**Hand-over after the visit to the rental firm**

They rent grounds machinery to contractors who cut dam faces, road banks and solar farms. People still walk those banks with hand mowers. They want a radio-controlled tracked slope mower, so that the operator stands clear. Each hirer is new to the machine. It will hit stumps, get winched out and be pressure-washed weekly. We plan 300 a year.

What they need:

- Work up, down and across slopes to 50°.
- Cut 1,524 mm wide. Cutting heights must cover 75 to 150 mm in steps of 15 mm or less, set by one person without tools. Hand controls must stand a 300 N pull.
- Travel at 9 km/h on the level.
- Run four hours at full power, then be ready again within ten minutes on site.
- Fit their trailers: 2,600 mm long with recovery points, 2,300 mm wide, 950 kg dry. Height 1,450 mm at most, to pass under solar panels.
- Mean ground pressure below 25 kPa, to spare wet turf.
- Recovery pull of 8.5 kN at front and rear. The rear must take their shackle bracket, a 50.8 mm square bar with a 16 mm cross pin. The front must stand 6 kN when driven against an obstacle.
- Blade tips no faster than 96.5 m/s (ANSI B71.4). Blades at rest within 5 s of a stop command or lost radio signal, and a stop button on the machine itself.
- Lockable against use, with running hours shown for billing.
- Outdoor use from −10 to +40 °C, in wet grass and dust.
- Depot fitters must change blades and tracks with hand tools.

## Design

## What 50° does to the machine

I design for 862 kg dry, which weighs 8.46 kN. On 50° the pull down the slope is 8.46 × sin 50° = 6.5 kN, or 3.24 kN a track. Full tanks add about 50 kg and bring it to 6.9 kN.

Across the slope, the outer track edges stand 1,041 mm from the middle. The centre of gravity may therefore lie up to 1,041 / tan 50° = 874 mm high. Lengthwise the idlers are 1,190 mm apart. The front one hangs 9 mm high, so nose down the machine first rocks 2° onto it. That allows only 595 / tan 52° = 465 mm with the weight at mid-length. That is the critical direction, so transaxles, deck and undercarriage stay low.

## Where the deck, blades and energy go

| Choice | Taken | Alternative | Why it loses |
|---|---|---|---|
| Deck | Between the tracks | Ahead of the tracks | Its 797 mm would make the machine about 2,820 mm long with its shackles swung out; the limit is 2,600 |
| Blades | Three of 533 mm, centre one forward | Two of 781 mm, staggered | Swept length grows from 769 to 1,067 mm, and the machine with it, to about 2,750 mm with its shackles swung out |
| Energy | Petrol, 28.7 kW | Battery | 4 h × 28.7 kW = 115 kWh, about 765 kg at 150 Wh/kg |
| Track drive | Two hydrostatic transaxles in the frame, shafts outward | Hydraulic motors at the tracks | Pressure hoses would cross the open 490 mm between frame and track carrier |

The outer spindles stand 495.5 mm from the middle; at 495 the cut would be 1 mm too narrow. The blades pass 16 mm apart and their cuts overlap by 37.5 mm. The price of this layout is that the tracks run outside the cut and press down uncut grass.

## Getting torque to the ground

The sprocket carries the track's cords at 126 mm radius. Holding on 50° takes 3.24 kN × 0.126 m = 408 N·m a side, or 432 with full tanks. Each transaxle is rated at 610 N·m, with a peak of 1,000.

A 40 mm C45 shaft runs out to a flange bearing on the carrier. At peak torque the two track runs load the sprocket with about 9.2 kN, 108 mm outside the bearing's middle. Bending of 159 MPa and torsion of 80 MPa combine to about 210 MPa; C45 yields above 300. Fatigue at the bearing seat and the hub's weld is still to be worked out.

The rear idler then carries at most 2 × 11.4 = 23 kN. Its two 6306 bearings stand 32 kN.

## Keeping the track on

The front idler sits in a fork that slides on the beam. Its spring has 175 N/mm and is compressed 40 mm, which gives 7.0 kN. Holding nose down needs 2 × 3.24 = 6.5 kN, or 6.9 with full tanks. That last margin is within a spring's tolerance, so the fork may give a little; a tube inside the spring stops recoil at 4 mm. That frees 8 mm of track, where a tooth needs 15 to jump. Screwing the tension bolt back lets the fork off 45 mm for a track change.

Four M12 bolts hold each beam to its carrier, and a ledge on the carrier bears on the beam's top. Two 75 × 75 × 4 tubes join the carriers. If one track takes the whole 6.5 kN side force, 215 mm below the tubes' middle, they share 1.4 kN·m: 27 MPa.

## Driving a deck that moves

The crankshaft turns at 3,600 rpm and the spindles at 3,600 × 75 / 82.5 = 3,273. The tips reach 91 m/s. An electric clutch with a brake drives the centre and left spindles through one belt; a second belt crosses to the right one. Each belt has a sprung idler, and the first belt's also takes up the height change. The first belt is level at a 140 mm cut, so its slope is shared between both ends of the range.

The deck hangs on four links from two cross shafts. Drag rods locate it lengthwise. A lever sets the height, and pins on both sides of its peg stop the deck from floating up on a bank. A 300 N pull, 676 mm from the shaft, puts 66 MPa into the 25 mm shaft and about 109 MPa into the handle tube.

## Bars that get hit and pulled

The front bar is an 80 × 50 × 3 tube with 600 mm between its lugs. A 6 kN push at mid-span gives about 73 MPa, and the 8.5 kN recovery pull about 104 MPa. At the bar's tip, 542 mm outside the lug, 6 kN would give 264 MPa, past the 235 of S235; a 4 mm wall brings it to 209. The rear receiver is 51.5 mm inside. Its bumper spans 648 mm between the cheeks and takes about 112 MPa. Both bars bolt on, so a bent one can be replaced.

## Pieces and how they are made

At 300 a year, laser cutting, bending and welding need no special dies. They ask for flat blanks, open bends and edges that a torch can reach.

| Pieces | Material | Process |
|---|---|---|
| Frame, deck, beams, forks, hood, guard | S235 | Laser, bend, weld |
| Rails, cross tubes | S235 tube | Sawn, welded |
| Push bar, bumper, mast | S235 tube | Bent, welded |
| Sprockets | Wear steel 450 HB | Laser cut |
| Axles, rollers, spindle shafts | C45 | Turned |
| Idlers, couplings | Ductile iron | Sand cast, machined |
| Spindle housings, pulleys | Cast iron | Sand cast, machined |
| Blades | C45 | Cut, formed, hardened, ground |
| Tanks | HDPE | Rotationally moulded |
| Tank panels | Aluminium 5052 | Laser cut |
| Lift bearings | Acetal | Milled |

Engine, transaxles, speed actuators, clutch, tracks, belts, ball bearings, radio set and switches are bought.

## Wiring, stopping and fuel

The harness screws onto four keyed M23 sockets on a sealed controller and runs up the mast's left leg. The stop button has two contacts. One opens the relay circuit, in series with the receiver's safety contact; the other turns off the outputs. Either stops engine and blades and sets the brakes. Springs return the pumps to neutral. A keyed isolator in the battery's minus lead locks the machine, and the mast box has an hour meter.

Fuel hoses run from both tanks through a selector valve. Each transaxle has an expansion tank.

## Building and servicing it

1. Weld the frame; fit the lift, transaxles and engine.
2. Build up the deck and hang it on its links.
3. Bolt on the axles, then the undercarriage from below, with 2 mm shims between the weldments.
4. Fit beams, wheels, sprockets and tracks.
5. Add electrics, mast, tanks, hood, bumper, guard and push bar.

Blades have one centre bolt each. A 1/2 inch breaker bar swings an idler arm to free its belt.

## Check against the brief

| Target | Verdict |
|---|---|
| 50° slopes | To be tested: tilt, grip, brake holding and engine oil supply. Drive torque suffices. Work out the centre of gravity first. Grip needs tan 50° = 1.19; the 6 kN push implies 6 / 8.46 = 0.71, so spikes or a winch must be added |
| 1,524 mm cut | Met: 2 × 495.5 + 533 = 1,524 mm over the tips |
| 75–150 mm, steps ≤ 15 | Met: 63.5–178 mm in steps of 12.7, without tools |
| 300 N on hand controls | To be tested; handle tube about 109 MPa |
| 9 km/h | Met by rating: 3.61 rev/s × 0.792 m = 10.3 km/h |
| Four hours, ten-minute turnround | To be tested: needs about 54 l; tanks estimated at 70 l to the brim |
| Size | Met: 2,306 × 2,083 × 1,304 mm with shackles hanging; 2,448 mm long with both swung out |
| 950 kg | Expected: 862 kg by the model; suppliers' masses and a weighing must confirm it |
| 25 kPa | Met: 8.46 kN / (2 × 0.959 × 0.23 m²) = 19 kPa dry, about 20 full |
| 8.5 kN recovery, 6 kN push | To be pull-tested at both ends; push missed at the bar's tip until its wall is 4 mm |
| Rear bracket | Met: 51.5 mm opening, 17.5 mm pin hole |
| Tip speed | Met: 91 m/s at 3,600 rpm; the governor must hold the engine below 3,800 |
| Blades at rest in 5 s | To be tested |
| Stop button, lock, hours | Met |
| −10 to +40 °C, washing | To be tested |
| Hand-tool service | Blades: one bolt each, but 161 mm off the ground; a safe way to raise the machine must be settled. Track change: to be tried |
| 300 a year | Not shown: the processes suit six a week, but welding and assembly hours must be added up |

Weak spots:

- Rated torque on both tracks at full speed would take 2 × 610 × 22.7 = 27.7 kW. That leaves 1 kW of the engine for the blades, before any losses, so steep climbs are slow. The drive belt slips sooner, at 2 × 32 N·m × 331 rad/s = 21 kW, so the controller must cut speed first.
- The centre spindle's upper bearing carries about 3.4 kN at full power. (14 / 3.4)³ million turns is about 355 h, so it is a service part until the housing takes a 6305, whose 22.5 kN gives about 1,475 h.
- A stump's blow on blade, bolt and spindle has no sum yet; it needs one before release, then an impact test.

design.py (build123d, millimetres) builds the pieces and their assembly, and ends with product, the parts list, where each made piece names the folder of its shop programs. Part 1 of 5:

FILE: design.py
"""Radio-controlled tracked slope mower with a 1524 mm deck.

x runs to the rear from the sprocket axis, y to the machine's right, z up from the ground.
Outlines are lists of corners; a third number rounds that corner.
"""

import math
from functools import cache

from build123d import *


SIDES = (-1, 1)  # left, right
UP, DOWN, FRONT, REAR = (0, 0, 1), (0, 0, -1), (-1, 0, 0), (1, 0, 0)
ON = (Align.CENTER, Align.CENTER, Align.MIN)
UNDER = (Align.CENTER, Align.CENTER, Align.MAX)


def polar(centre, r, angle):
    return centre[0] + r * math.cos(math.radians(angle)), centre[1] + r * math.sin(math.radians(angle))


def heading(a, b):
    return math.degrees(math.atan2(b[1] - a[1], b[0] - a[0]))


# ---- Threads and fasteners
UNF = 11.11  # 7/16-20, the thread in the crankshaft's end
PITCH = {3: 0.5, 4: 0.7, 5: 0.8, 6: 1, 8: 1.25, 10: 1.5, UNF: 1.27, 12: 1.75, 16: 2}
CLEAR = {3: 3.4, 4: 4.5, 5: 5.5, 6: 6.6, 8: 9, 10: 11, 12: 13.5, 16: 17.5}
HEX_HEAD = {6: (10, 4), 8: (13, 5.3), 10: (16, 6.4), 12: (18, 7.5), 16: (24, 10)}  # ISO 4017: across flats, height
HEX_NUT = {8: (13, 6.8), 10: (16, 8.4), 16: (24, 14.8)}  # ISO 4032
BUTTON_HEAD = {3: (5.7, 1.65, 2), 4: (7.6, 2.2, 2.5), 5: (9.5, 2.75, 3), 6: (10.5, 3.3, 4)}  # ISO 7380: across, height, key
FLANGE_HEAD = {5: (8, 5.4, 11.8), 6: (10, 6.6, 14.2), 8: (13, 8.1, 18), 10: (15, 9.2, 22.3), UNF: (15.9, 10, 23.6), 12: (16, 11.5, 26.6), 16: (21, 14.4, 35)}  # DIN 6921: across flats, height, flange
FLANGE_NUT = {10: (15, 10, 21.8), 12: (18, 12, 26), 16: (24, 16, 34.5)}  # DIN 6923
WIDE_WASHER = {12: (13, 37, 3), 16: (17, 50, 3)}  # ISO 7093
THICK_WASHER, GUIDE_WASHER = (13, 35, 5), (10.5, 28, 4)  # DIN 6340, hardened: they span a pulley's bore and a fork's slot
LOCK_NUT = {4: (7, 3.2, 5), 5: (8, 4.7, 6.2), 6: (10, 5.2, 7)}  # ISO 10511: across flats, height of the hexagon, height
WELD_NUT = {8: (14, 5.6, 10.5, 0.9), 12: (19, 8.6, 14.8, 1.4)}  # DIN 929: across flats, height, and the collar's diameter and height
RIVET_NUT = {6: (9, 11.2, 6.5, 9.9, 0.6), 8: (11, 15.4, 8, 16, 1.5)}  # as set: hole, length, thread length, head across, head height
CIRCLIP = {20: (19, 1.3, 1.2, 2.6, 4, 3.6), 30: (28.6, 1.6, 1.5, 3.5, 5, 4.2)}  # DIN 471: the groove's diameter and width; thickness, width, lug, gap
FLANGE_BOLTS = {"Guide": (10, 30), "Carrier": (12, 35), "Skid": (8, 25), "Brace": (12, 25), "Coupling": (12, 25), "Axle bearing": (12, 30), "Sprocket": (12, 35), "Earth": (12, 25), "Push bar": (12, 110),
                "Bumper": (12, 45), "Hitch": (16, 80), "Guard": (6, 10), "Hood": (10, 25), "Tank": (8, 16), "Mast": (8, 20), "Box": (6, 16), "Pillar": (6, 12), "Light": (6, 12), "Horn": (6, 16),
                "Scalp": (10, 60), "Housing": (10, 35), "Pulley": (12, 25), "Blade": (16, 35), "Jockey": (10, 50), "Jockey pulley": (10, 45), "Lift bearing": (8, 45), "Hanger": (10, 25), "Arm": (10, 35),
                "Tie": (10, 20), "Drag": (10, 20), "Handle": (10, 20), "Engine": (10, 25), "Silencer": (8, 20), "Clutch": (UNF, 38.1), "Clutch stop": (10, 25), "Transaxle": (10, 20), "Actuator": (10, 25),
                "Control": (10, 20), "Expansion": (5, 10), "Valve": (6, 10), "Strap": (6, 10), "Enclosure": (6, 10), "Receiver": (5, 10), "Bracket": (5, 8), "Terminal": (6, 12), "Isolator": (6, 10)}
LINK_T, LUG_T = 6, 10  # every link turns on a sleeve that an M10 bolt clamps to a lug
SLEEVE_D, SLEEVE_BORE, SLEEVE_L, EYE_D = 16, 10.5, 6.6, 16.5
POST_TAP, AXLE_TAP, PILLAR_TAP, SHAFT_TAPS, KEYWAY_DEPTH = 22, 22, 14, (36, 26), 3.3  # depths of threads, and of keyways in hubs
LINK_PLAY = (SLEEVE_L - LINK_T) / 2
ARM_SLEEVE_L = LUG_T + 2 * LINK_PLAY
SHIM_T = 2  # one weldment goes into another with this gap, and is shimmed to suit

# ---- Tracks and wheels
TRACK_Y, TRACK_W, TRACK_LINKS = 926.5, 230, 45
TRACK_T, TREAD_H, CORD_DEPTH, HORN_H = 24, 20, 18, 16
SPROCKET, SPROCKET_R, SPROCKET_T, TEETH, TOOTH_TIP, TOOTH_W = (0, 352), 108, 20, 11, 126, 28
TOOTH_ANGLE = 80  # the tooth in the middle of the wrap
STUD_R, PILOT_D = 50.8, 62  # four studs on the 4 inch circle of a mower hub
STUDS = [polar((0, 0), STUD_R, a) for a in (45, 135, 225, 315)]
REAR_IDLER, FRONT_IDLER, IDLER_R = (322, 150), (-868, 159), 106
ROLLERS, ROLLER_R, ROLLER_SINK = [(-637 + 184 * k, 83) for k in range(5)], 40, 1  # the machine's weight presses them into the rubber
TRACK_WHEELS = [(*REAR_IDLER, IDLER_R), (*SPROCKET, SPROCKET_R), (*FRONT_IDLER, IDLER_R), (*ROLLERS[0], ROLLER_R - ROLLER_SINK)]
WHEEL_HALF, WHEEL_BORE, IDLER_BORE, RIM_IN = 60, 32, 50, 39  # the wheels are spools that straddle the guide horns
WHEEL_BEARING = (20, 28.6, 47, 14)  # 6204: bore, inner ring, outside, width
IDLER_BEARING = (30, 44.6, 72, 19)  # 6306: the two of an idler stand 32 kN, and the track pulls with 23 at the peak torque
AXLE_SHOULDER, AXLE_PLAY = {20: 25, 30: 37}, 0.5  # the shoulder for each bore; the gap at each end of an axle, which its bolts draw shut
ROLLER_WAIST = ROLLER_R - HORN_H - 2
IDLER_WAIST = [(IDLER_R, 42), (44, 36, 8), (44, -36, 8), (IDLER_R, -42)]  # as cast

# ---- Track beams, forks and tensioners
BEAM_T, BEAM_HALF, BEAM_TOP, BEAM_WEB = 5, 69, 176, (-697, 205)
BEAM_SIDE = [(BEAM_WEB[0], 166), (BEAM_WEB[0], 79, 10), (-672, 57, 10), (262, 57, 30), (352, 110), REAR_IDLER, (311, 198.5), (211.5, 176, 3), (211.5, 159, 3), (205, 159, 3), (205, 166)]
BEAM_NOSE_R = 50
BEAM_BOLTS = [(-257, 150), (-178, 134), (-103, 150), (157, 150)]
BEAM_SPARE = (227, 136)
# The carrier's bolts go into a doubler inside the beam, two bulkheads tie its walls, and a ledge on the carrier bears on its top
BEAM_DOUBLER_T, BEAM_DOUBLER = 15, [(-282, 166, 3), (-282, 128, 3), (-225, 128, 10), (-205, 116, 10), (-150, 116, 10), (-130, 128, 10), (182, 128, 3), (182, 166, 3)]
BULKHEAD_X, BULKHEAD_T, BULKHEAD_FOOT, CARRIER_LEDGE = -200, 6, 80, (-272, 190, 34)
# Beside each idler a plate closes the channel: the rear bulkhead in the beam, the spring box's end in the fork. Its ears stand in the bend reliefs, which are welded shut
RELIEF_EAR, BOX_END_FOOT = 14, 108
FORK_HALF, FORK_TOP, FORK_WEB, FORK_NOSE_R = BEAM_HALF + 1 + BEAM_T, BEAM_TOP + BEAM_T, (-748, -361), 45
FORK_SIDE = [(-361, 171), (-361, 113, 22), (-700, 113, 40), (-790, 100, 40), (-878, 115.2), FRONT_IDLER, (-856, 202.3), (-756.5, 178, 3), (-756.5, 164, 3), (-748, 164, 3), (-748, 171)]
FORK_GUIDES = [(x, y) for x in (-660, -480) for y in (-49.2, 49.2)]
# The recoil frees 8 of track, and a tooth needs 15 to jump. With the tension bolt screwed back, the fork lets off far enough to fit a track
FORK_TAKE_UP, FORK_RECOIL, FORK_LET_OFF, GUIDE_L = 20, 4, 45, BEAM_T + 1
SPRING_BOX, SPRING_BOX_W, SPRING_BOX_END = (FORK_WEB[0], -569), 70, 8
TENSION_Z = FORK_TOP + SPRING_BOX_W / 2
TRACK_SPRING = dict(wire=12.5, outer=62.5, active_coils=11, free_length=230, fitted_length=190)
SPRING_SEAT_X, SEAT_PILOT, RECOIL_TUBE = SPRING_BOX[0] + TRACK_SPRING["fitted_length"], 15, (25, 3.5)  # the tube stands inside the spring and stops on the seat
TENSION_BLOCK_X, TENSION_BLOCK_L, TENSION_BLOCK_W, TENSION_HEAD_X, TENSION_BOLT_L = -372, 45, SPRING_BOX_W - LUG_T, -290, 280
TENSION_FOOT_X, TENSION_FOOT_HALF = (-390, -305), 52

# ---- Undercarriage
CARRIER_T = 12
CARRIER_Y = TRACK_Y - BEAM_HALF - CARRIER_T  # inner face
CARRIER = [(-282, 112, 10), (268, 112, 10), (268, 270, 15), (100, 270, 25), (72, 420, 15), (22, 420, 3), (22, 330, 22), (-22, 330, 22), (-22, 420, 3), (-72, 420, 15), (-100, 270, 25), (-282, 270, 15)]
CROSS_X, CROSS_TOP, TUBE, TUBE_WALL = (-177, 216), 252, 75, 4
BRACE_W, BRACE_H, BRACE_ANGLE, BRACE_Z = 60, 50, 35, 500
BRACE_PLATE_T, BRACE_BOLT_X, BRACE_BOLT_Z = 8, 74, 478
FRONT_BRACE_PLATE = [(-92, 448, 8), (92, 448, 8), (92, 505, 8), (55, 542, 8), (-55, 542, 8), (-92, 505, 8)]
REAR_BRACE_PLATE = [(-92, 448, 8), (96, 448, 8), (96, 614, 5), (-76, 614, 5), (-76, 530, 8), (-92, 505, 8)]
AXLE_D, AXLE_KEY = 40, (12, 8, 90, 5)  # DIN 6885: width, height, length, depth in the shaft
AXLE_BEARING_BOLTS = [(x, z) for x in (-51, 51) for z in (-51, 51)]  # UCF208; its holes leave 2 each way to line the shaft up
HUB_D, HUB_T, COUPLING_D, COUPLING_T, COUPLING_HUB, COUPLING_L = 130, 15, 140, 12, 66, 105
COUPLING_BORE, HUB_SPIGOT = AXLE_D - 0.06, (50, 4)  # shrunk on, it holds 1700 N m without its key; the spigot on the transaxle's hub centres it
SKID_BOLTS, SKID_T = [(x, y) for x in CROSS_X for y in (-280, 280)], 4
SKID_TOP = CROSS_TOP - TUBE - RIVET_NUT[8][4]

# ---- Frame
WALL_T, WALL_Y = 6, 340  # outer face
INSIDE = WALL_Y - WALL_T
FLOOR_T, FLOOR_Z, FLOOR_X = 6, 510, (-370, 505)
HUB_ARCH = 80
WALL = [(-540, 440, 5), (-400, 440, 10), (-370, 370, 10), (-280, 290, 15), (-HUB_ARCH, 290, 5), (-HUB_ARCH, 432, HUB_ARCH), (HUB_ARCH, 432, HUB_ARCH), (HUB_ARCH, 290, 5), (192, 290, 15), (336, 363, 8),
        (336, 440, 5), (505, 440, 3), (505, FLOOR_Z, 3), (168, FLOOR_Z, 5), (168, 625, 5), (82, 627, 5), (66, 755, 5), (135, 755, 8), (135, 945, 8), (-30, 945, 8),
        (-123, 888, 8), (-140, 887.6), (-370, 832.3), (-380, 824, 8), (-452, 652, 12), (-452, 610, 4), (-482, 633, 2), (-536, 538), (-540, 536)]
SIDE_RAIL_T, SIDE_RAIL_X, SIDE_RAIL_Z = 15, (-275, 505), 440
SIDE_Y = WALL_Y + SIDE_RAIL_T
BRACE_Y = SIDE_Y + SHIM_T
RAIL_X, RAIL_TOP, RAIL_MITRE, RAIL_BOLT = (-1442, -372), 523, 60, 445  # the bolt holes lie so far from the rail's middle
RAIL_Y, RAIL_MID, RAIL_BOTTOM = WALL_Y + TUBE / 2, sum(RAIL_X) / 2, RAIL_TOP - TUBE
RAIL_BOLT_Y, RAIL_SLEEVE = RAIL_Y - 6, (20, 3)
TROUGH_T, TROUGH_HALF, TROUGH_FLOOR, TROUGH_X = 4, 211, 465, (-1438, -541)
TROUGH_SLOTS = [-1340 + 122 * k for k in range(5)]
PANEL_T, PANEL_LINE = 3, [(-478, 640), (-536, 538), (-676, 467.7)]
PLATE_SCREWS = [(u, v) for u in (-118, 118) for v in (-31, 31)]
GUSSET_X, GUSSET = -72, [(0, FLOOR_Z), (15, FLOOR_Z), (130, 650, 5), (130, 672.5), (0, 668)]
FRAME_BOLT, SPARE_D, WALL_SPARES, RAIL_SPARE = (-38, 550), 6.6, [(28, 600), (55, 553), (123, 553)], (42, 495)  # the spare holes stay open

# ---- Push bar and bumper
BAR_W, BAR_H, BAR_WALL, BAR_R = 50, 80, 3, 200
PUSH_BOTTOM, PUSH_LUG_T = RAIL_TOP - BAR_H, 5  # its lugs go loosely over the rails, and a shim fills the gap
PUSH_X, PUSH_CORNER, PUSH_TIP = RAIL_X[0] - BAR_W / 2, 715, (-1125, 992)
PUSH_DOUBLER = (250, BAR_H - 4 * BAR_WALL, 5)  # on the front, over the tow lug
PUSH_LUG = [(-1485, 300, 5), (-1485, 450, 5), (-1440, 450, 10), (-1322, 405, 10), (-1322, 340, 10), (-1440, 300, 10)]
BUMPER_X, BUMPER_CORNER, BUMPER_TIP, BUMPER_TOP = 647, 755, (328, 979), 515
BUMPER_BOLTS, CHEEK_T, CHEEK_Y = [(418, 477), (478, 477)], 8, INSIDE - SHIM_T  # outer face
CHEEK = [(365, 502, 5), (365, 410, 10), (470, 312), (590, 312), (645, 372), (645, BUMPER_TOP - BAR_H), (622, BUMPER_TOP - BAR_H), (622, BUMPER_TOP), (509, BUMPER_TOP), (509, 502)]
HITCH, HITCH_WALL, HITCH_X, HITCH_PIN_X, SHACKLE_X = 63.5, 6, (600, 745), 700, 785  # receiver for a 2 inch bar
HITCH_Z = BUMPER_TOP - BAR_H - HITCH / 2
TOW_EYE = (PUSH_X, 415)

# ---- Rear guard
GUARD_T, GUARD_PLAN = 3, [(348, WALL_Y), (520, WALL_Y), (644, 196)]
GUARD_LOW, GUARD_TOP, GUARD_FOOT = 826, 885, 524
GUARD_ROWS = [552 + 42 * k for k in range(5)]
GUARD_BOLTS, GUARD_SPARES = [(385, 305), (465, 305)], [(372, 554), (372, 607), (451, 593)]

# ---- Hood and tanks
HOOD_T, HOOD_HALF = 2, 338
HOOD_LINE = [(58, 975), (-19, 965), (-126, 893), (-384, 831), (-457, 657)]
HOOD_PIVOT, HOOD_OPEN = (-435, 640), 73
LATCH_PIVOT, LATCH_TIP, LATCH_OPEN = (97, 1005), (30, 979.5), 100
TANK_WALL, TANK_R = 5, 10
# corners of the inner face, each with the draft of the side that starts there
TANK = [(-590, 522, 4), (-530, 655, 7), (-462, 680, 4), (-404, 838, 8), (-112, 903, 8), (-14, 978, 8), (345, 968, 9), (400, 915, 2), (174, 724, 2), (-150, 652, 2), (-240, 556, 2), (-238, 420, 2), (-352, 420, 2), (-380, 482, 2)]
TANK_ARCH = [(300, 400), (300, 600), (478, 541), (492, 400)]
TANK_FACE = Plane((-391, 483, 798), x_dir=(1, 0.13, 0), z_dir=(-0.13, 1, 0.3))
TANK_BOLTS = [(-370, 700), (-300, 800), (-30, 890), (-10, 745)]
# The inserts are melted into blind pockets, whose bosses the moulding closes behind them. The M8 ones grip on 650 mm2 and hold 60 N m
INSERTS = {8: (16, 14, 12), 5: (10, 12, 10)}  # the pocket's diameter and depth; the thread's depth
BOSS_ROUND = {8: 6.8, 5: 4.8}
TANK_PANEL = [(-434, 708), (-402, 812), (-92, 876), (-6, 948), (325, 928), (352, 892), (310, 862)]
TANK_PANEL_SCREWS = [(-388, 796), (-410, 729), (-2, 930), (322, 898), (-46, 802)]
PANEL_FIXED, PANEL_SLIP = [(-2, 930), (-46, 802)], 3  # the other screws stand in slots, since the tank grows more than the panel
NECK_X, VENT_X, FITTING_Y, OUTLET = 57, -303, 418, (-190, 700)
NECK_D, NECK_BORE, NECK_RELIEF, NECK_FOOT, NECK_THREAD, NECK_L = 70, 50, 65, 14, 22, 42

# ---- Mast
HOOP, HOOP_WALL, HOOP_X, HOOP_Y, HOOP_Z, HOOP_FOOT, HOOP_R = 50, 3, 97, INSIDE - 6 - 25, 1163, 770, 150
MAST_BOLTS = [(x, z) for x in (10, 45) for z in (800, 915)]
MAST_PAD_X, MAST_PAD_Z, MAST_FOOT_T = (-8, 62), (778, 937), 8
HOOP_FACE = HOOP / 2 + RIVET_NUT[6][4]  # from its middle to the heads of its rivet nuts
BOX_T, BOX_TOP, BOX_DEEP, BOX_LEAN = 2, 1218, 86, 16
BOX_PLAN = [(26, 88), (58, 148), (180, 148), (314, 68)]  # half of the top's flat
BOX_FLOOR_BOLTS, LIGHT_BOLTS, ANTENNA_X = [(HOOP_X, -20), (HOOP_X, 20)], [(150, -90), (150, 90)], 285
BOX_SPARES = [(side * 50, 1146) for side in SIDES]  # in its front
LIGHT_X, LIGHT_SIZE, LIGHT_UNDER, LENS_SCREWS = 136, (122, 414, 36), 4, [(x, y) for x in (-26, 26) for y in (-190, 190)]
PANEL_PLACES = dict(stop=(52, 22), run=(112, 21), meter=(80, 58), left_lamp=(30, 60), right_lamp=(130, 60))  # along and down the control panel
HORN, HORN_BOLT = (112, 705), (HOOP_X, HOOP_FOOT + 25)
BOX_SIDE, HARNESS_HOLE = BOX_PLAN[1][1] + 2 * BOX_T, (150, 1160)  # the leads follow the hoop into the box's left side
CAMERA_HOLE, STRIP, STRIP_SCREW, PILLAR = (160, 60), (200, 35), 50, (275, 38)
ANTENNA_MOUNT = (12, 14, 24)  # the coaxial through-mount: its thread, and how far thread and socket reach into the box

# ---- Deck, at its greatest cutting height
DECK_T, DECK_TOP, DECK_HALF, DECK_X, DECK_SKIRT = 5, 295, 775, (-945, -343), 168
DOUBLER_TOP, DECK_SPARE = DECK_TOP + DECK_T, (-486, 268)
SPINDLES = [(-622, -495.5), (-858, 0), (-622, 495.5)]  # the blades pass 16 apart and their cuts overlap by 37.5
DOUBLER = [(-540, -578, 20), (-425, -120, 20), (-425, 120, 20), (-540, 578, 20), (-705, 578, 20), (-848, 250, 20), (-945, 85, 20), (-945, -85, 20), (-848, -250, 20), (-705, -578, 20)]
NOSE_R, NOSE_H, BLADE_L, BLADE_W, BLADE_T, BLADE_Z = 282, 115, 533, 64, 5, 178
BLADE_SPIGOT = (22, 4)  # the spindle's end centres the blade
LEDGE_T, LEDGE_Y, LEDGE_TOP = 3, (272, DECK_HALF - DECK_T), 358
LEDGE_LINE = [(-938, DECK_TOP + 1.2), (-965, LEDGE_TOP), (-1021, LEDGE_TOP), (-1021, 318)]
CHAIN_X, CHAIN_ROD_D, CHAINS = -993, 6, [sum(LEDGE_Y) / 2 + 30 * (k - 7.5) for k in range(16)]
CHAIN = (5, 21, 17, 9)  # wire, pitch, width, links; it hangs to under the blades
CHAIN_ROD_Z = LEDGE_TOP + CHAIN_ROD_D / 2
COVER_T, COVER_Y, COVER_W = 2, 500, 200
COVER_LINE = [(-832, DECK_TOP), (-795, DECK_TOP), (-785, 426), (-530, 426), (-488, DECK_TOP), (-451, DECK_TOP)]
COVER_SCREWS = (-818, -467)
SCALP_WHEEL, SCALP_Y, SCALP_R, SCALP_W = (-1205, 215), 110, 62, 48
# On a bank the scalp wheels lift the machine's front. Their lugs run back as ribs onto the doubler, under the belts, and the nose wall runs on under the deck
RIB_H, RIB_TAPER, RIB_TIP, NOSE_ANGLE = 50, (-1000, -650), 13, 90
SPINDLE_BEARING = (25, 33.6, 52, 15)  # 6205
HOUSING_Z, HOUSING_D, HOUSING_BORE, HOUSING_FLANGE = (215, 330), 72, 44, (140, 12)
HOUSING_BOLTS = [polar((0, 0), 55, a) for a in (45, 135, 225, 315)]
PULLEY_L, PULLEY_HUB, PULLEY_LIP, SPINDLE_KEY = 70, 52, 4, (8, 7, 40, 4)
BELT_A, BELT_B, GROOVE_ANGLE = (13, 8, 3.3), (17, 11, 4.2), 38  # ISO 4184: width, height, pitch line under the top
UPPER_Z, LOWER_Z, SPINDLE_PITCH_R, CLUTCH_PITCH_R = 378, 352, 82.5, 75  # 91 m/s at the blades' tips
CLUTCH_BELT_Z = 340  # level with the deck's grooves at a 140 cut, so the belt slopes 3 degrees at the top and 6 at the bottom

# ---- Deck lift
LIFT_SHAFTS, LIFT_SHAFT_D, ARM_R, ARM_ANGLE = [(-1034, 418), (-436, 418)], 25, 118, 28
LIFT_RANGE = (-2, 58)  # cutting height 178 to 63.5
ARM_TIPS = [polar(s, ARM_R, ARM_ANGLE) for s in LIFT_SHAFTS]
ARM_Y, BOSS_D, BOSS_Y = 433, 40, (366, 450)
HANGER_PINS = [(x + 11, 331) for x, z in ARM_TIPS]
HANGER_T, HANGER_CHEEK_T = LUG_T, 5  # the links hold the deck sideways, at 60 MPa across 50 degrees
HANGER_CHEEK = [(-22, -24, 8), (36, -24, 4), (36, 20, 14), (-22, 20, 14)]
BLOCK_Y, BLOCK_W, BLOCK_H, BLOCK_L, BLOCK_BORE, BLOCK_BOLT, PAD_T = 355, 20, 18, 90, 25.4, 30, 12
CRANK_Y, CRANK_ANGLE, TIE_R, SPRING_R = 309, 119, 44, 72
DRAG_Y, DRAG_PINS = 241, [(-1313, 337), (-905, 331)]
SPRING_Y, SPRING_EYE = 266, (-1281, 396)
SPRING_PIN = polar(LIFT_SHAFTS[0], SPRING_R, CRANK_ANGLE)
LIFT_SPRING_ANGLE, EYE_R, EYE_WIRE, POST_D, LIFT_WIRE = heading(SPRING_EYE, SPRING_PIN), 15, 7, 12, 4.5
LIFT_HOOK = EYE_R - EYE_WIRE - LIFT_WIRE / 2  # the hook's wire, from the middle of the eye
# The two springs carry a third to a half of the deck: 150 N on the handle lifts it. A pin on each side of the lever's peg holds it at its height on any slope.
LIFT_SPRING = dict(wire=LIFT_WIRE, outer=41, active_coils=20, free_length=166, fitted_length=round(math.dist(SPRING_EYE, SPRING_PIN) - LIFT_HOOK + (POST_D + LIFT_WIRE) / 2 + 0.1, 1))
LEVER_ANGLE, HANDLE_R, PEG_R, PEG_D, HANDLE_FOLD = 127.5, 278, 165, 20, 110
PEG_Y, PEG_BOSS_Y, PEG_BOSS_D, PEG_SCREW_Y, PEG_GROOVE = (347, 455), 417, 36, 446, (15, 9)  # the peg goes through a boss in the lever
HANDLE_PIVOT, PEG = polar(LIFT_SHAFTS[0], HANDLE_R, LEVER_ANGLE), polar(LIFT_SHAFTS[0], PEG_R, LEVER_ANGLE)
HANDLE_STOP_R = 30
HANDLE_STOP = polar(HANDLE_PIVOT, HANDLE_STOP_R, LEVER_ANGLE - 180)
GATE_T, GATE_Y, GATE_TOP, GATE_WEB, CUT_STEP = 3, (330, 406), 614, (-1166, -865), 12.7
PIN_D, PIN_GRIP, PIN_TIP, PIN_BALL, PIN_OUT = 12, 100, 12.5, 5, 120  # a detent pin: its sprung ball stands out 0.9 and catches under the gate's foot
GATE_SPARES = [(-1162, 540), (-1162, 590), (-839, 590)]
GATE_SEAM = 388  # the channel is too deep for the brake, so two angles are welded here
GATE_SIDE = [(GATE_WEB[0], 608), (GATE_WEB[0], 602, 2), (-1178, 602, 8), (-1210, RAIL_TOP), (-872, RAIL_TOP), (-824, 590, 6), (-845, 602, 4), (-865, 602, 2), (-865, 608)]


def peg_x(turn):
    return polar(LIFT_SHAFTS[0], PEG_R, LEVER_ANGLE - turn)[0]


# one hole for each cutting height but the lowest, in two rows
GATE_HOLES = [(peg_x(ARM_ANGLE - math.degrees(math.asin(math.sin(math.radians(ARM_ANGLE)) - CUT_STEP * k / ARM_R))) + (PEG_D + PIN_D) / 2, (356, 378)[k % 2]) for k in range(9)]
# The hold-down pin stands one hole ahead of the drop pin, in the same row
HOLD_DOWN_HOLES = [(x - PEG_D - PIN_D - 1, y) for x, y in GATE_HOLES[:2]]
PIN_HOLES, RAIL_PIN_HOLE = HOLD_DOWN_HOLES + GATE_HOLES, 15

# ---- Engine, transaxles and belts
CRANK, CRANK_D, CRANK_KEY, CRANK_END = (250, 0), 28.575, 6.35, FLOOR_Z - 108.7  # the usual 1-1/8 x 4-9/32 inch shaft with a 1/4 inch key
ENGINE_BOLTS = [polar(CRANK, 127, a) for a in (45, 135, 225, 315)]
EXHAUST, SILENCER_BOLTS = (455, 205), [(480, -70), (480, 70)]
DRIVE_Z, DRIVE_PITCH_R, DRIVE_HUB = 452, 57, (439, 496)
INPUT, INPUT_PITCH_R, TRANSAXLE_TOP = (-120, 200), 65, 432
TRANSAXLE_BOLTS = [(-105, 315), (-87, 421), (87, 421), (105, 315)]
TRANSAXLE_HUB_Y = SIDE_Y + 2
TRUNNION, CONTROL_R, ACTUATOR_L, ACTUATOR_STROKE, ACTUATOR_Y = (-150, 345), 60, 185, 18, 300
CONTROL_PIN = (TRUNNION[0], TRUNNION[1] + CONTROL_R)
ACTUATOR_PIN = (CONTROL_PIN[0] - ACTUATOR_L, CONTROL_PIN[1])
CLUTCH_STOP, CLUTCH_EAR_Z, CLUTCH_Z, CRANK_KEY_L = (350, 0), 437, 394, 96
CLUTCH_STOP_Z = CLUTCH_EAR_Z + (ARM_SLEEVE_L - LINK_T) / 2
JOCKEY_R, JOCKEY_W, JOCKEY_ARM, JOCKEY_TAIL, JOCKEY_STOP_R, JOCKEY_SWING = 50, 28, 110, 68, 38, 18
JOCKEY_BOSS, JOCKEY_SLEEVE_L, JOCKEY_LIFT, POST_L, HOOK_Z = (30, 28), 29, 2, 37, 23.5  # heights count from the plate that carries the jockey
BAR_SOCKET_R, BAR_SOCKET = 206, 13  # a 1/2 inch breaker bar swings the arm to change a belt
SHORT_POST = LOWER_Z - JOCKEY_W / 2 - 1 - DOUBLER_TOP - JOCKEY_LIFT - LUG_T
JOCKEY_SPRING = dict(wire=3.2, outer=22, active_coils=62, free_length=238, fitted_length=313)  # 195 N
CLUTCH_JOCKEY_SPRING = dict(wire=3.6, outer=22, active_coils=68, free_length=278, fitted_length=371)  # 375 N, for the belt that drives all three blades
JOCKEY_SPRINGS = (JOCKEY_SPRING, CLUTCH_JOCKEY_SPRING, JOCKEY_SPRING)
JOCKEY_HOOKS = [(POST_D + spring["wire"]) / 2 for spring in JOCKEY_SPRINGS]  # the hook's wire, from the middle of its post
# each belt's sprung idler: its place, the way its arm points, the way its spring pulls, the face that it sits on, and the belt's height
JOCKEYS = [((45, -158), 55, 145, FLOOR_Z - FLOOR_T, DRIVE_Z), ((-490, -131), 45, 180, DOUBLER_TOP, UPPER_Z), ((-779, 282), 50, -45, DOUBLER_TOP, LOWER_Z)]
JOCKEY_MIDS = (0, -2, -2)  # the middle of each swing; the clutch belt's jockey pays out as the deck goes down, and its spring pulls aslant, which keeps the tension nearly even
JOCKEY_PIVOTS = [polar(at, -JOCKEY_ARM, arm) for at, arm, *_ in JOCKEYS]
JOCKEY_GUIDES = [polar(pivot, JOCKEY_STOP_R, j[1] + mid) for pivot, j, mid in zip(JOCKEY_PIVOTS, JOCKEYS, JOCKEY_MIDS)]
JOCKEY_POSTS = [polar(at, JOCKEY_TAIL, arm) for at, arm, *_ in JOCKEYS]
JOCKEY_ANCHORS = [polar(post, spring["fitted_length"] - 2 * hook, j[2]) for post, spring, hook, j in zip(JOCKEY_POSTS, JOCKEY_SPRINGS, JOCKEY_HOOKS, JOCKEYS)]
# The belts run clockwise, seen from above, so each jockey lies on its slack run. The drive belt, held at 410 N there, gives each pump 32 N m before it slips.
DRIVE_BELT = [(*CRANK, DRIVE_PITCH_R), (*INPUT, INPUT_PITCH_R), (INPUT[0], -INPUT[1], INPUT_PITCH_R), (*JOCKEYS[0][0], -JOCKEY_R - BELT_A[2])]
CLUTCH_BELT = [(*CRANK, CLUTCH_PITCH_R), (*SPINDLES[1], SPINDLE_PITCH_R), (*SPINDLES[0], SPINDLE_PITCH_R), (*JOCKEYS[1][0], -JOCKEY_R - BELT_B[2])]
CROSS_BELT = [(*SPINDLES[2], SPINDLE_PITCH_R), (*JOCKEYS[2][0], -JOCKEY_R - BELT_B[2]), (*SPINDLES[1], SPINDLE_PITCH_R)]

# ---- Under the hood
BATTERY, BATTERY_SIZE, STRAP_BOLT, TRAY_T = (-290, -165), (130, 196, 160), 120, 2  # group U1
TERMINAL, TERMINAL_Z, PAD_FREE, PAD_FITTED = (46, 70), BATTERY_SIZE[2] + 20, 5, 4
STRAP_Z = TRAY_T + BATTERY_SIZE[2] + PAD_FITTED
CONTROLLER, CONTROLLER_SIZE, CONTROLLER_BOLT = (-285, 165), (140, 200, 80), 112
BOARD_SIZE, BOARD_T, BOARD_Z = (110, 160), 1.6, 10
BOARD_HOLES = [(x, y) for x in (-49, 49) for y in (-74, 0, 74)]
LID_SCREWS = [(x, y) for x in (-62, 62) for y in (-92, 92)]
RECEIVER, RECEIVER_BOLT, EXPANSION, EAR_T = (-280, 620), 62, (-130, 800), 4.5
FUEL_VALVE, VALVE_AXIS = (290, -290), (15, 128)  # its stand's bolt; x and z of its spindle from there
BRACKET_X, BRACKET_T, BRACKET_BOLTS = 45, 3, [(22, 715), (22, 755)]
BRACKET_HOLES = dict(starter=(-240, 740), fuel=(-290, 638), mast=(-260, 600))
ISOLATOR, ISOLATOR_BOLT, ISOLATOR_STUD = (-150, -70), 38, (48, 22)  # the studs' reach and height
SOCKET_Y, SOCKET_Z, PLUG_X = [39 * (k - 1.5) for k in range(4)], 55, 36
SOCKET_THREAD, SOCKET_WALL, SOCKET_TAIL, SOCKET_L, PLUG_L = 20, 7, 12, 18, 62  # M23 connectors, screwed M20 x 1.5 into the wall; lengths count from its outside
SOCKET_WAYS = dict(Supply="6 ways, 30 A", Engine="12 ways, 8 A", Drive="17 ways, 8 A", Mast="19 ways, 8 A")
# the leads in each plug: across, up, diameter
PLUG_LEADS = dict(Supply=[(-4, 0, 5), (4, 0, 5)], Engine=[(4, 2, 7), (-4, -3, 5)], Drive=[(4, -3, 5), (-4, -3, 5), (-3, 3, 4), (3, 3, 4), (0, -1, 3)], Mast=[(-4, 2, 7), (4, 2, 7), (0, -5, 4)])
MAST_RUN, MAST_LEADS, TIE_Z = (133, -292), [(-7, 7), (1, 7), (7.5, 4)], (950, 985)  # up the hoop's left leg: the middle, each lead's place along x and its diameter
CABLE_HOLES = [(-215, -295), (-215, 295), (60, -295), (60, 295), (330, -170)]


# ================================================================ Sketching aids


def outline(corners):
    """The face inside these corners; a third number rounds a corner."""
    points, ends, edges = [Vector(c[:2]) for c in corners], [], []
    for k, b in enumerate(points):
        u, v = (points[k - 1] - b).normalized(), (points[(k + 1) % len(points)] - b).normalized()
        back = corners[k][2] / math.tan(math.radians(u.get_angle(v)) / 2) if len(corners[k]) > 2 else 0
        ends.append((b + u * back, b + v * back, -u))
    for k, (start, end, way) in enumerate(ends):
        if (start - ends[k - 1][1]).length > 1e-6:
            edges.append(Edge.make_line(ends[k - 1][1], start))
        if (end - start).length > 1e-6:
            edges.append(Edge.make_tangent_arc(start, way, end))
    face = Face(Wire(edges))
    return face if face.normal_at().Z > 0 else -face


def inset(corners, by):
    """The corners of a clockwise outline, each side moved inward by its own amount."""
    points, out = [Vector(c[:2]) for c in corners], []
    for k, b in enumerate(points):
        u, v = (b - points[k - 1]).normalized(), (points[(k + 1) % len(points)] - b).normalized()
        p = b + (v * by[k - 1] - u * by[k]) / (u.Y * v.X - u.X * v.Y)
        out.append((p.X, p.Y))
    return out


def folded(line, t, r=None):
    """The section of folded sheet that lies to the left of the line, with inner radius r (one thickness, if left out)."""
    r, points, near, far = r or t, [Vector(p) for p in line], [], []
    for k, b in enumerate(points):
        u = (b - points[k - 1]).normalized() if k else (points[1] - b).normalized()
        v = (points[k + 1] - b).normalized() if k < len(points) - 1 else u
        p, turn = b + Vector(-u.Y - v.Y, u.X + v.X) * (t / (1 + u.dot(v))), u.cross(v).Z
        radii = [(), ()] if abs(turn) < 1e-9 else [(r + t,), (r,)] if turn > 0 else [(r,), (r + t,)]
        near.append((b.X, b.Y, *radii[0]))
        far.append((p.X, p.Y, *radii[1]))
    return outline(near + far[::-1])


def fold(face, a, b, angle, t, r=None):
    """A bend of inner radius r along the edge a-b of a sheet that lies under the plane face. The flange lies left of the edge
    and turns down. Gives the bend, and the plane of the flange's outside, with x along the edge and y down the flange."""
    start, end, outer = face.from_local_coords(a), face.from_local_coords(b), (r or t) + t
    axis = Axis(start - face.z_dir * outer, start - end)
    edge = Face(Wire.make_polygon([start, end, end - face.z_dir * t, start - face.z_dir * t]))
    normal = face.z_dir.rotate(Axis((0, 0, 0), axis.direction), angle)
    return Solid.revolve(edge, angle, axis), Plane(axis.position + normal * outer, x_dir=end - start, z_dir=normal)


def runs(wheels, out=0):
    """Start and end of each straight run of a band round wheels (x, y, r), anticlockwise, out further outside; its back runs on a wheel with a negative r."""
    found = []
    for a, b in zip(wheels, wheels[1:] + wheels[:1]):
        angle = heading(a, b) - math.degrees(math.acos((a[2] - b[2]) / math.dist(a[:2], b[:2])))
        found.append([Vector(polar(w, w[2] + out, angle)) for w in (a, b)])
    return found


def wrap(wheels, out=0):
    """The closed line of that band."""
    straights, edges = runs(wheels, out), []
    for (start, end), (after, _) in zip(straights, straights[1:] + straights[:1]):
        edges += [Edge.make_line(start, end), Edge.make_tangent_arc(end, end - start, after)]
    return Wire(edges)


def holes(d, places):
    with Locations(*places):
        Circle(d / 2, mode=Mode.SUBTRACT)


def slot(a, b, width, mode=Mode.SUBTRACT):
    with Locations(((a[0] + b[0]) / 2, (a[1] + b[1]) / 2)):
        SlotCenterToCenter(math.dist(a, b), width, rotation=heading(a, b), mode=mode)


def arc_slot(r, start, end):
    """A curved slot about the origin, whose ends stop a pivot sleeve at these angles."""
    play = math.degrees((EYE_D - SLEEVE_D) / 2 / r)
    add(Face(Wire([Edge.make_circle(r, start_angle=start + play, end_angle=end - play)]).offset_2d(EYE_D / 2)), mode=Mode.SUBTRACT)


def window(x0, x1, y0, y1, r=0, mode=Mode.SUBTRACT):
    add(outline([(x, y, r) if r else (x, y) for x, y in ((x0, y0), (x1, y0), (x1, y1), (x0, y1))]), mode=mode)


def box_section(w, h, wall):
    RectangleRounded(w, h, 2 * wall)
    RectangleRounded(w - 2 * wall, h - 2 * wall, wall, mode=Mode.SUBTRACT)


def block(x0, x1, y0, y1, z0, z1, r=0, mode=Mode.ADD):
    """A box between these faces, its edges rounded by r."""
    box = Solid.make_box(x1 - x0, y1 - y0, z1 - z0, Plane((x0, y0, z0)))
    add(box.fillet(r, box.edges()) if r else box, mode=mode)


def rod(a, b, d, mode=Mode.ADD):
    """A cylinder from a to b."""
    add(Solid.make_cylinder(d / 2, math.dist(a, b), Plane(a, z_dir=Vector(b) - Vector(a))), mode=mode)


def turned(profile, mode=Mode.ADD):
    """The profile (r, z), turned about z."""
    add(Solid.revolve(Plane.XZ * outline(profile), 360, Axis.Z), mode=mode)


def tapped(z, way, d, depth):
    """A blind tapped hole on the axis, from the face at z."""
    core, end = round(d - PITCH[d], 1), depth + 3 * PITCH[d]
    turned([(0, z), (d / 2, z), (d / 2, z + way * depth), (core / 2, z + way * depth), (core / 2, z + way * end), (0, z + way * (end + 0.3 * core))], Mode.SUBTRACT)


def rims(part, r):
    """The circular edges of that radius on the two ends of a turned piece."""
    levels = part.edges().filter_by(GeomType.CIRCLE).group_by(Axis.Z)
    return [e for e in levels[0] + levels[-1] if abs(e.radius - r) < 1e-3]


def seat(at, way, across=None):
    """The place at a point, with z along way."""
    return Plane(at, x_dir=across or ((1, 0, 0) if abs(Vector(way).normalized().X) < 0.9 else (0, 1, 0)), z_dir=way).location


def beside(p, y, way):
    """The place at the side-view point p and at y, with z along way times y."""
    return seat((p[0], y, p[1]), (0, way, 0))


def swung(p, y, angle):
    """The place of an upright plate at the side-view point p, its x raised by angle."""
    return Pos(p[0], y, p[1]) * Rot(0, -angle, 0)


# ================================================================ Standard parts


def shank(d, length):
    turned([(0, 0), (d / 2, 0), (d / 2, 0.6 - length), (d / 2 - 0.6, -length), (0, -length)])


def hexagon(flats, height):
    with BuildPart() as head:
        with BuildSketch():
            RegularPolygon(flats / 2, 6, major_radius=False)
        extrude(amount=height)
        turned([(0, 0), (flats, 0), (flats, height - 0.3 * flats), (0.48 * flats, height), (0, height)], Mode.INTERSECT)
    return head.part


@cache
def make_hex_bolt(d, length):
    with BuildPart() as bolt:
        add(hexagon(*HEX_HEAD[d]))
        shank(d, length)
    return bolt.part


@cache
def make_flange_bolt(d, length):
    flats, height, flange = FLANGE_HEAD[d]
    with BuildPart() as bolt:
        add(hexagon(flats, height))
        turned([(0, 0), (flange / 2, 0), (flange / 2, 0.15 * d), (0.48 * flats, 0.32 * d), (0, 0.32 * d)])
        shank(d, length)
    return bolt.part


@cache
def make_button_screw(d, length):
    across, height, key = BUTTON_HEAD[d]
    with BuildPart() as screw:
        turned([(0, 0), (across / 2, 0), (across / 2, 0.15 * height), (0.4 * across, 0.7 * height, 0.3 * across), (0.22 * across, height), (0, height)])
        shank(d, length)
        with BuildSketch(Plane.XY.offset(height)):
            RegularPolygon(key / 2, 6, major_radius=False)
        extrude(amount=-0.6 * height, mode=Mode.SUBTRACT)
    return screw.part


@cache
def make_nut(d):
    with BuildPart() as nut:
        add(hexagon(*HEX_NUT[d]))
        Hole(d / 2)
    return nut.part


@cache
def make_flange_nut(d):
    flats, height, flange = FLANGE_NUT[d]
    with BuildPart() as nut:
        add(hexagon(flats, height))
        turned([(0, 0), (flange / 2, 0), (flange / 2, 0.15 * d), (0.48 * flats, 0.32 * d), (0, 0.32 * d)])
        Hole(d / 2)
    return nut.part


@cache
def make_lock_nut(d):
    flats, hexagon_height, height = LOCK_NUT[d]
    with BuildPart() as nut:
        add(hexagon(flats, hexagon_height))
        turned([(0, hexagon_height), (0.47 * flats, hexagon_height), (0.4 * flats, height), (0, height)])
        Hole(d / 2)
    return nut.part


@cache
def make_weld_nut(d):
    flats, height, collar, deep = WELD_NUT[d]
    with BuildPart() as nut:
        add(hexagon(flats, height))
        Cylinder(collar / 2, deep, align=UNDER)
        Hole(d / 2)
    return nut.part


@cache
def make_rivet_nut(d):
    """z = 0 is the tube's face. The collar that folds up behind the wall is left off."""
    hole, length, threaded, head, height = RIVET_NUT[d]
    with BuildPart() as nut:
        turned([(d / 2, -length), (hole / 2, -length), (hole / 2, 0), (head / 2, 0), (head / 2, height), (d / 2 + 0.5, height), (d / 2 + 0.5, threaded - length), (d / 2, threaded - length)])
    return nut.part


@cache
def make_ring(bore, outside, length):
    """A washer, shim, insert or bearing ring."""
    with BuildPart() as ring:
        Cylinder(outside / 2, length, align=ON)
        Hole(bore / 2)
    return ring.part


@cache
def make_insert(d):
    """Drawn at the root of its knurl, which stands 0.5 over the pocket's diameter; it ends 1 short of the pocket's floor."""
    outside, pocket, deep = INSERTS[d]
    with BuildPart() as insert:
        Cylinder(outside / 2, pocket - 1, align=UNDER)
        Hole(d / 2, deep)
    return insert.part


@cache
def make_circlip(d):
    """As it sits in its groove; the gap is at -y."""
    groove, _, t, width, lug, gap = CIRCLIP[d]
    r, ear = groove / 2, gap / 2 + 4
    with BuildPart() as clip:
        with BuildSketch():
            with Locations((0, 0.2 * width)):
                Circle(r + 0.8 * width)
            window(-ear, ear, -r - lug, 0, 0, Mode.ADD)
            Circle(r + lug, mode=Mode.INTERSECT)
            holes(groove, [(0, 0)])
            window(-gap / 2, gap / 2, -d, 0)
            holes(2, [(side * (ear - 2), -r - lug / 2 + 0.6) for side in SIDES])
        extrude(amount=t)
    return clip.part


def make_inner_ring(bearing):
    return make_ring(bearing[0], bearing[1], bearing[3])


def make_outer_ring(bearing):
    return make_ring(bearing[1] + 0.1, bearing[2], bearing[3])


def make_spring(spring, hooks=False):
    """A coil spring, drawn as its tube; the eyes of its hooks lie along y."""
    wire, outer, length = spring["wire"], spring["outer"], spring["fitted_length"]
    with BuildPart() as coil:
        Cylinder(outer / 2, length, align=ON)
        Hole(outer / 2 - wire)
        for z in ((outer - wire) / 2, length - (outer - wire) / 2) * hooks:
            rod((0, -outer, z), (0, outer, z), outer - 2 * wire - 0.1, Mode.SUBTRACT)
    return coil.part


def make_track_spring():
    return make_spring(TRACK_SPRING)


def make_lift_spring():
    return make_spring(LIFT_SPRING, hooks=True)


def make_jockey_spring():
    return make_spring(JOCKEY_SPRING, hooks=True)


def make_clutch_jockey_spring():
    return make_spring(CLUTCH_JOCKEY_SPRING, hooks=True)


def make_key(width, height, length):
    """Along z, standing on x = 0."""
    with BuildPart() as key:
        with BuildSketch(Plane.YZ):
            SlotOverall(length, width, rotation=90)
        extrude(amount=height)
    return key.part


def make_sleeve(length=SLEEVE_L):
    with BuildPart() as sleeve:
        Cylinder(SLEEVE_D / 2, length, align=ON)
        Hole(SLEEVE_BORE / 2)
        chamfer(rims(sleeve, SLEEVE_D / 2), 0.3)
    return sleeve.part


def make_pivot_sleeve():
    return make_sleeve()


def make_arm_sleeve():
    return make_sleeve(ARM_SLEEVE_L)


def make_guide_sleeve():
    return make_sleeve(GUIDE_L)


def make_post(length, d=25):
    """A welded post, tapped M10 in its free end."""
    with BuildPart() as post:
        Cylinder(d / 2, length, align=ON)
        if length > 35:
            tapped(length, -1, 10, POST_TAP)
        else:
            Hole(5)
        chamfer(rims(post, d / 2), 0.5)
    return post.part


def make_headed_pin(length):
    """A welded pin for a spring's hook."""
    with BuildPart() as pin:
        Cylinder(POST_D / 2, length, align=ON)
        with Locations((0, 0, length)):
            Cylinder(9, 4, align=UNDER)
        chamfer(rims(pin, 9) + rims(pin, POST_D / 2), 0.5)
    return pin.part


# ================================================================ Running gear


def make_track():
    """Rubber over steel links: two staggered rows of tread bars, two rows of guide horns, and a window for a tooth between links."""
    cord = wrap(TRACK_WHEELS, CORD_DEPTH)
    first = cord.param_at_point(polar(SPROCKET, SPROCKET_R + CORD_DEPTH, TOOTH_ANGLE))

    def stations(shift):
        for k in range(TRACK_LINKS):
            u = (first + (k + shift) / TRACK_LINKS) % 1
            yield Location(Plane(cord @ u, x_dir=-(cord % u), z_dir=UP)) * Pos(0, -CORD_DEPTH)

    with BuildPart() as track:
        with BuildSketch(Plane.XZ):
            add(Face(wrap(TRACK_WHEELS, TRACK_T)))
            add(Face(wrap(TRACK_WHEELS)), mode=Mode.SUBTRACT)
        extrude(amount=TRACK_W / 2, both=True)
        for side, shift in ((-1, 0.25), (1, 0.75)):
            with BuildSketch(Plane.XZ.offset(side * 18)):
                with Locations(*stations(shift)):
                    add(outline([(-25, TRACK_T - 5), (25, TRACK_T - 5), (13, TRACK_T + TREAD_H + 2), (-13, TRACK_T + TREAD_H + 2)]))
                add(Face(wrap(TRACK_WHEELS, TRACK_T + TREAD_H)), mode=Mode.INTERSECT)
            extrude(amount=side * (TRACK_W / 2 - 22))
            with BuildSketch(Plane.XZ.offset(side * 16)):
                with Locations(*stations(0.5)):
                    add(outline([(-17, 5), (-6, -HORN_H), (6, -HORN_H), (17, 5)]))
            extrude(amount=side * 20)
        with BuildSketch(Plane.XZ):
            with Locations(*stations(0)):
                add(outline([(-23, -5), (23, -5), (16, TRACK_T + 5), (-16, TRACK_T + 5)]))
        extrude(amount=SPROCKET_T / 2 + 3, both=True, mode=Mode.SUBTRACT)
    return track.part


def make_sprocket():
    with BuildPart() as sprocket:
        with BuildSketch(Plane.XZ):
            with Locations(Rot(0, 0, TOOTH_ANGLE)):
                Circle(SPROCKET_R)
            with PolarLocations(TOOTH_TIP - 25, TEETH, TOOTH_ANGLE):
                SlotOverall(50, TOOTH_W)
            fillet([v for v in vertices() if abs(math.hypot(v.X, v.Y) - SPROCKET_R) < 0.01], 5)
            for start in (45, 165, 285):
                add(Face(Wire([Edge.make_circle(78, start_angle=start - 15, end_angle=start + 45)]).offset_2d(11)), mode=Mode.SUBTRACT)
            holes(PILOT_D + 0.5, [(0, 0)])
            holes(CLEAR[12], STUDS)
        extrude(amount=SPROCKET_T / 2, both=True)
    return sprocket.part


def make_hub():
    """z = 0 is the face that the sprocket lies on."""
    with BuildPart() as hub:
        Cylinder(HUB_D / 2, HUB_T, align=UNDER)
        Cylinder(PILOT_D / 2, SPROCKET_T + 4, align=ON)
        Hole(AXLE_D / 2 + 0.1)
        chamfer(rims(hub, HUB_D / 2) + rims(hub, PILOT_D / 2), 1)
        with Locations(*STUDS):
            Hole(6)
    return hub.part


AXLE_Y = (TRANSAXLE_HUB_Y + HUB_SPIGOT[1] + 2, TRACK_Y - SPROCKET_T / 2)
AXLE_KEY_Z, GRUB_Z = 53, 43


def make_axle_shaft():
    width, height, length, depth = AXLE_KEY
    with BuildPart() as shaft:
        Cylinder(AXLE_D / 2, AXLE_Y[1] - AXLE_Y[0], align=ON)
        with Locations((AXLE_D / 2 - depth, 0, AXLE_KEY_Z)):
            add(make_key(width, height, length), mode=Mode.SUBTRACT)
    return shaft.part

def make_coupling():
    """Bolts to the transaxle's hub, over its spigot, and is shrunk onto the axle shaft."""
    recess, deep = HUB_SPIGOT[0] / 2 + 0.025, HUB_SPIGOT[1] + 1
    with BuildPart() as coupling:
        Cylinder(COUPLING_D / 2, COUPLING_T, align=ON)
        Cylinder(COUPLING_HUB / 2, COUPLING_L, align=ON)
        Hole(COUPLING_BORE / 2)
        Cylinder(recess, deep, align=ON, mode=Mode.SUBTRACT)
        chamfer(rims(coupling, COUPLING_D / 2) + rims(coupling, COUPLING_HUB / 2) + rims(coupling, COUPLING_BORE / 2), 1)
        chamfer(rims(coupling, recess), 0.5)
        block(0, AXLE_D / 2 + KEYWAY_DEPTH, -AXLE_KEY[0] / 2, AXLE_KEY[0] / 2, 0, COUPLING_L, mode=Mode.SUBTRACT)
        with Locations(*STUDS):
            Hole(CLEAR[12] / 2)
    return coupling.part


def make_set_screw(length):
    with BuildPart() as screw:
        shank(8, length)
        with BuildSketch():
            RegularPolygon(2, 6, major_radius=False)
        extrude(amount=-4, mode=Mode.SUBTRACT)
    return screw.part


def make_axle_bearing():
    """UCF208 housing with its outer ring."""
    with BuildPart() as housing:
        with BuildSketch():
            RectangleRounded(130, 130, 14)
            holes(16, AXLE_BEARING_BOLTS)
        extrude(amount=16)
        turned([(0, 16), (49.5, 16), (46, 36), (0, 36)])
        rod((0, 0, 27), (58, 0, 27), 6)
        Hole(26)
    return housing.part


def make_axle_bearing_ring():
    with BuildPart() as ring:
        turned([(AXLE_D / 2, 2), (25.9, 2), (25.9, 51.2), (AXLE_D / 2, 51.2)])
        rod((0, 0, GRUB_Z), (-30, 0, GRUB_Z), 8, Mode.SUBTRACT)
    return ring.part


def bearing_seats(part, bearing, bore, z0, z1):
    """A bore from z0 to z1 with a bearing seat and its lead-in at each end."""
    r, deep = (bearing[2] - 0.02) / 2, bearing[3]  # N7
    turned([(0, z0), (r + 0.5, z0), (r, z0 + 0.5), (r, z0 + deep), (bore / 2, z0 + deep), (bore / 2, z1 - deep), (r, z1 - deep), (r, z1 - 0.5), (r + 0.5, z1), (0, z1)], Mode.SUBTRACT)


def make_roller():
    with BuildPart() as roller:
        Cylinder(ROLLER_R, 2 * WHEEL_HALF)
        chamfer(rims(roller, ROLLER_R), 1)
        turned([(ROLLER_WAIST, -RIM_IN), (ROLLER_R, -RIM_IN), (ROLLER_R, RIM_IN), (ROLLER_WAIST, RIM_IN)], Mode.SUBTRACT)
        bearing_seats(roller, WHEEL_BEARING, WHEEL_BORE, -WHEEL_HALF, WHEEL_HALF)
    return roller.part


def make_idler():
    with BuildPart() as idler:
        turned([(0, WHEEL_HALF), (IDLER_R, WHEEL_HALF), *IDLER_WAIST, (IDLER_R, -WHEEL_HALF), (0, -WHEEL_HALF)])
        chamfer(rims(idler, IDLER_R), 2)
        bearing_seats(idler, IDLER_BEARING, IDLER_BORE, -WHEEL_HALF, WHEEL_HALF)
    return idler.part


def axle(bearing, half):
    """For a channel of that half width. A circlip at each end keeps wheel, bearings and axle together."""
    bore, end = bearing[0], half - BEAM_T - AXLE_PLAY
    groove, wide = CIRCLIP[bore][:2]
    with BuildPart() as bar:
        Cylinder(AXLE_SHOULDER[bore] / 2, 2 * (WHEEL_HALF - bearing[3]))
        Cylinder(bore / 2, 2 * end)
        chamfer(rims(bar, bore / 2), 0.5)
        for side in SIDES:
            turned([(r, side * (WHEEL_HALF + z)) for r, z in ((groove / 2, 0), (bore, 0), (bore, wide), (groove / 2, wide))], Mode.SUBTRACT)
            tapped(side * end, -side, 12, AXLE_TAP)
    return bar.part


def make_wheel_axle():
    return axle(WHEEL_BEARING, BEAM_HALF)


def make_idler_axle():
    return axle(IDLER_BEARING, BEAM_HALF)


def make_fork_axle():
    return axle(IDLER_BEARING, FORK_HALF)


def channel(half, top, t, web):
    """The web and the two bends of a channel that is open below."""
    with BuildPart() as part:
        with BuildSketch(Plane.YZ.offset(web[0])):
            add(folded([(half, top - 2 * t), (half, top), (-half, top), (-half, top - 2 * t)], t))
        extrude(amount=web[1] - web[0])
    return part.part


def make_beam():
    with BuildPart() as beam:
        add(channel(BEAM_HALF, BEAM_TOP, BEAM_T, BEAM_WEB))
        with BuildSketch(Plane.XZ.offset(BEAM_HALF - BEAM_T), Plane.XZ.offset(-BEAM_HALF)):
            add(outline(BEAM_SIDE))
            with Locations(REAR_IDLER):
                Circle(BEAM_NOSE_R)
            holes(CLEAR[12], [*ROLLERS, REAR_IDLER])
            with Locations(*BEAM_BOLTS, BEAM_SPARE):
                RectangleRounded(CLEAR[12], CLEAR[12], 1.5, mode=Mode.SUBTRACT)  # both walls alike: one beam serves either side
        extrude(amount=BEAM_T)
        for x, y in FORK_GUIDES:
            rod((x, y, BEAM_TOP - BEAM_T), (x, y, BEAM_TOP), CLEAR[10], Mode.SUBTRACT)
    return beam.part


def make_beam_doubler():
    with BuildPart() as doubler:
        with BuildSketch(Plane.XZ):
            add(outline(BEAM_DOUBLER))
            holes(12, BEAM_BOLTS)
        extrude(amount=BEAM_DOUBLER_T / 2, both=True)
    return doubler.part


def make_bulkhead():
    """The notch at -y takes the doubler."""
    half, top, notch = BEAM_HALF - BEAM_T - 0.3, BEAM_TOP - BEAM_T, min(z for _, z, _ in BEAM_DOUBLER) - 0.3
    inner = BEAM_DOUBLER_T - BEAM_HALF + BEAM_T
    with BuildPart() as plate:
        with BuildSketch(Plane.YZ):
            add(outline([(-half, BULKHEAD_FOOT, 3), (half, BULKHEAD_FOOT, 3), (half, top, 8), (inner, top), (inner, notch), (-half, notch)]))
        extrude(amount=BULKHEAD_T / 2, both=True)
    return plate.part


def channel_end(half, top, foot, crown=()):
    """The outline of a plate that closes a channel: it stands between the walls, and its ears reach into their reliefs."""
    wall, ear = half - BEAM_T - 0.3, half - 1
    side = [(wall, foot, 3), (wall, top - RELIEF_EAR), (ear, top - RELIEF_EAR), (ear, top, 3), *crown]
    return outline(side + [(-y, *rest) for y, *rest in side[::-1]])


def make_rear_bulkhead():
    with BuildPart() as plate:
        with BuildSketch(Plane.YZ):
            add(channel_end(BEAM_HALF, BEAM_TOP, BULKHEAD_FOOT))
        extrude(amount=BULKHEAD_T)
    return plate.part


def make_fork():
    with BuildPart() as fork:
        add(channel(FORK_HALF, FORK_TOP, BEAM_T, FORK_WEB))
        with BuildSketch(Plane.XZ.offset(FORK_HALF - BEAM_T), Plane.XZ.offset(-FORK_HALF)):
            add(outline(FORK_SIDE))
            with Locations(FRONT_IDLER):
                Circle(FORK_NOSE_R)
            holes(CLEAR[12], [FRONT_IDLER])
        extrude(amount=BEAM_T)
        with BuildSketch(Plane.XY.offset(FORK_TOP)):
            for x, y in FORK_GUIDES:
                slot((x - FORK_LET_OFF + 0.25, y), (x + FORK_TAKE_UP - 0.25, y), EYE_D, Mode.ADD)
            window(TENSION_FOOT_X[0] - FORK_LET_OFF - 3, FORK_WEB[1] + 10, -TENSION_FOOT_HALF - 2, TENSION_FOOT_HALF + 2, 5, Mode.ADD)
        extrude(amount=-BEAM_T, mode=Mode.SUBTRACT)
    return fork.part


def make_spring_box():
    with BuildPart() as box:
        with BuildSketch(Plane.YZ):
            box_section(SPRING_BOX_W, SPRING_BOX_W, BAR_WALL)
        extrude(amount=SPRING_BOX[1] - SPRING_BOX[0])
    return box.part


def make_spring_box_end():
    half = SPRING_BOX_W / 2
    with BuildPart() as end:
        with BuildSketch(Plane.YZ):
            add(channel_end(FORK_HALF, FORK_TOP - TENSION_Z, BOX_END_FOOT - TENSION_Z, [(half, -half, 4), (half, half, 2 * BAR_WALL)]))
            holes(12, [(0, 0)])  # drain
        extrude(amount=-SPRING_BOX_END)
    return end.part


def make_recoil_tube():
    d, wall = RECOIL_TUBE
    return make_ring(d - 2 * wall, d, TRACK_SPRING["fitted_length"] - SEAT_PILOT - FORK_RECOIL)


def make_spring_seat():
    rim, pilot = TRACK_SPRING["outer"] / 2 - 1.25, TRACK_SPRING["outer"] / 2 - TRACK_SPRING["wire"] - 0.75
    with BuildPart() as cup:
        Cylinder(rim, 10, align=UNDER)
        Cylinder(pilot, SEAT_PILOT, align=ON)
        Hole(8)
        chamfer(rims(cup, pilot) + rims(cup, rim), 1)
    return cup.part


def make_tension_block():
    with BuildPart() as lug:
        with BuildSketch(Plane.YZ):
            Rectangle(TENSION_BLOCK_W, TENSION_BLOCK_W)
            holes(16, [(0, 0)])
        extrude(amount=TENSION_BLOCK_L)
    return lug.part


def make_tension_foot():
    """Leads the spring's push from the block out to the beam's walls."""
    with BuildPart() as foot:
        with BuildSketch():
            window(*TENSION_FOOT_X, -TENSION_FOOT_HALF, TENSION_FOOT_HALF, 5, Mode.ADD)
        extrude(amount=LUG_T)
    return foot.part


# ================================================================ Undercarriage


def make_carrier():
    with BuildPart() as carrier:
        with BuildSketch(Plane.XZ):
            add(outline(CARRIER))
            holes(CLEAR[12], BEAM_BOLTS)
            holes(12, [(x, SPROCKET[1] + z) for x, z in AXLE_BEARING_BOLTS])
            holes(12.5, [(x, CROSS_TOP - TUBE / 2) for x in CROSS_X])  # vents for the cross tubes
        extrude(amount=CARRIER_T / 2, both=True)
    return carrier.part


def make_carrier_ledge():
    x0, x1, wide = CARRIER_LEDGE
    with BuildPart() as ledge:
        with BuildSketch():
            window(x0, x1, -wide / 2, wide / 2, 2, Mode.ADD)
        extrude(amount=LUG_T)
    return ledge.part


def make_cross_tube():
    with BuildPart() as tube:
        with BuildSketch(Plane.XZ):
            box_section(TUBE, TUBE, TUBE_WALL)
        extrude(amount=CARRIER_Y, both=True)
        for x, y in SKID_BOLTS[:2]:
            rod((0, y, 0), (0, y, -TUBE), RIVET_NUT[8][0], Mode.SUBTRACT)
    return tube.part


BRACE_L = (BRACE_Z - CROSS_TOP) / math.sin(math.radians(BRACE_ANGLE))
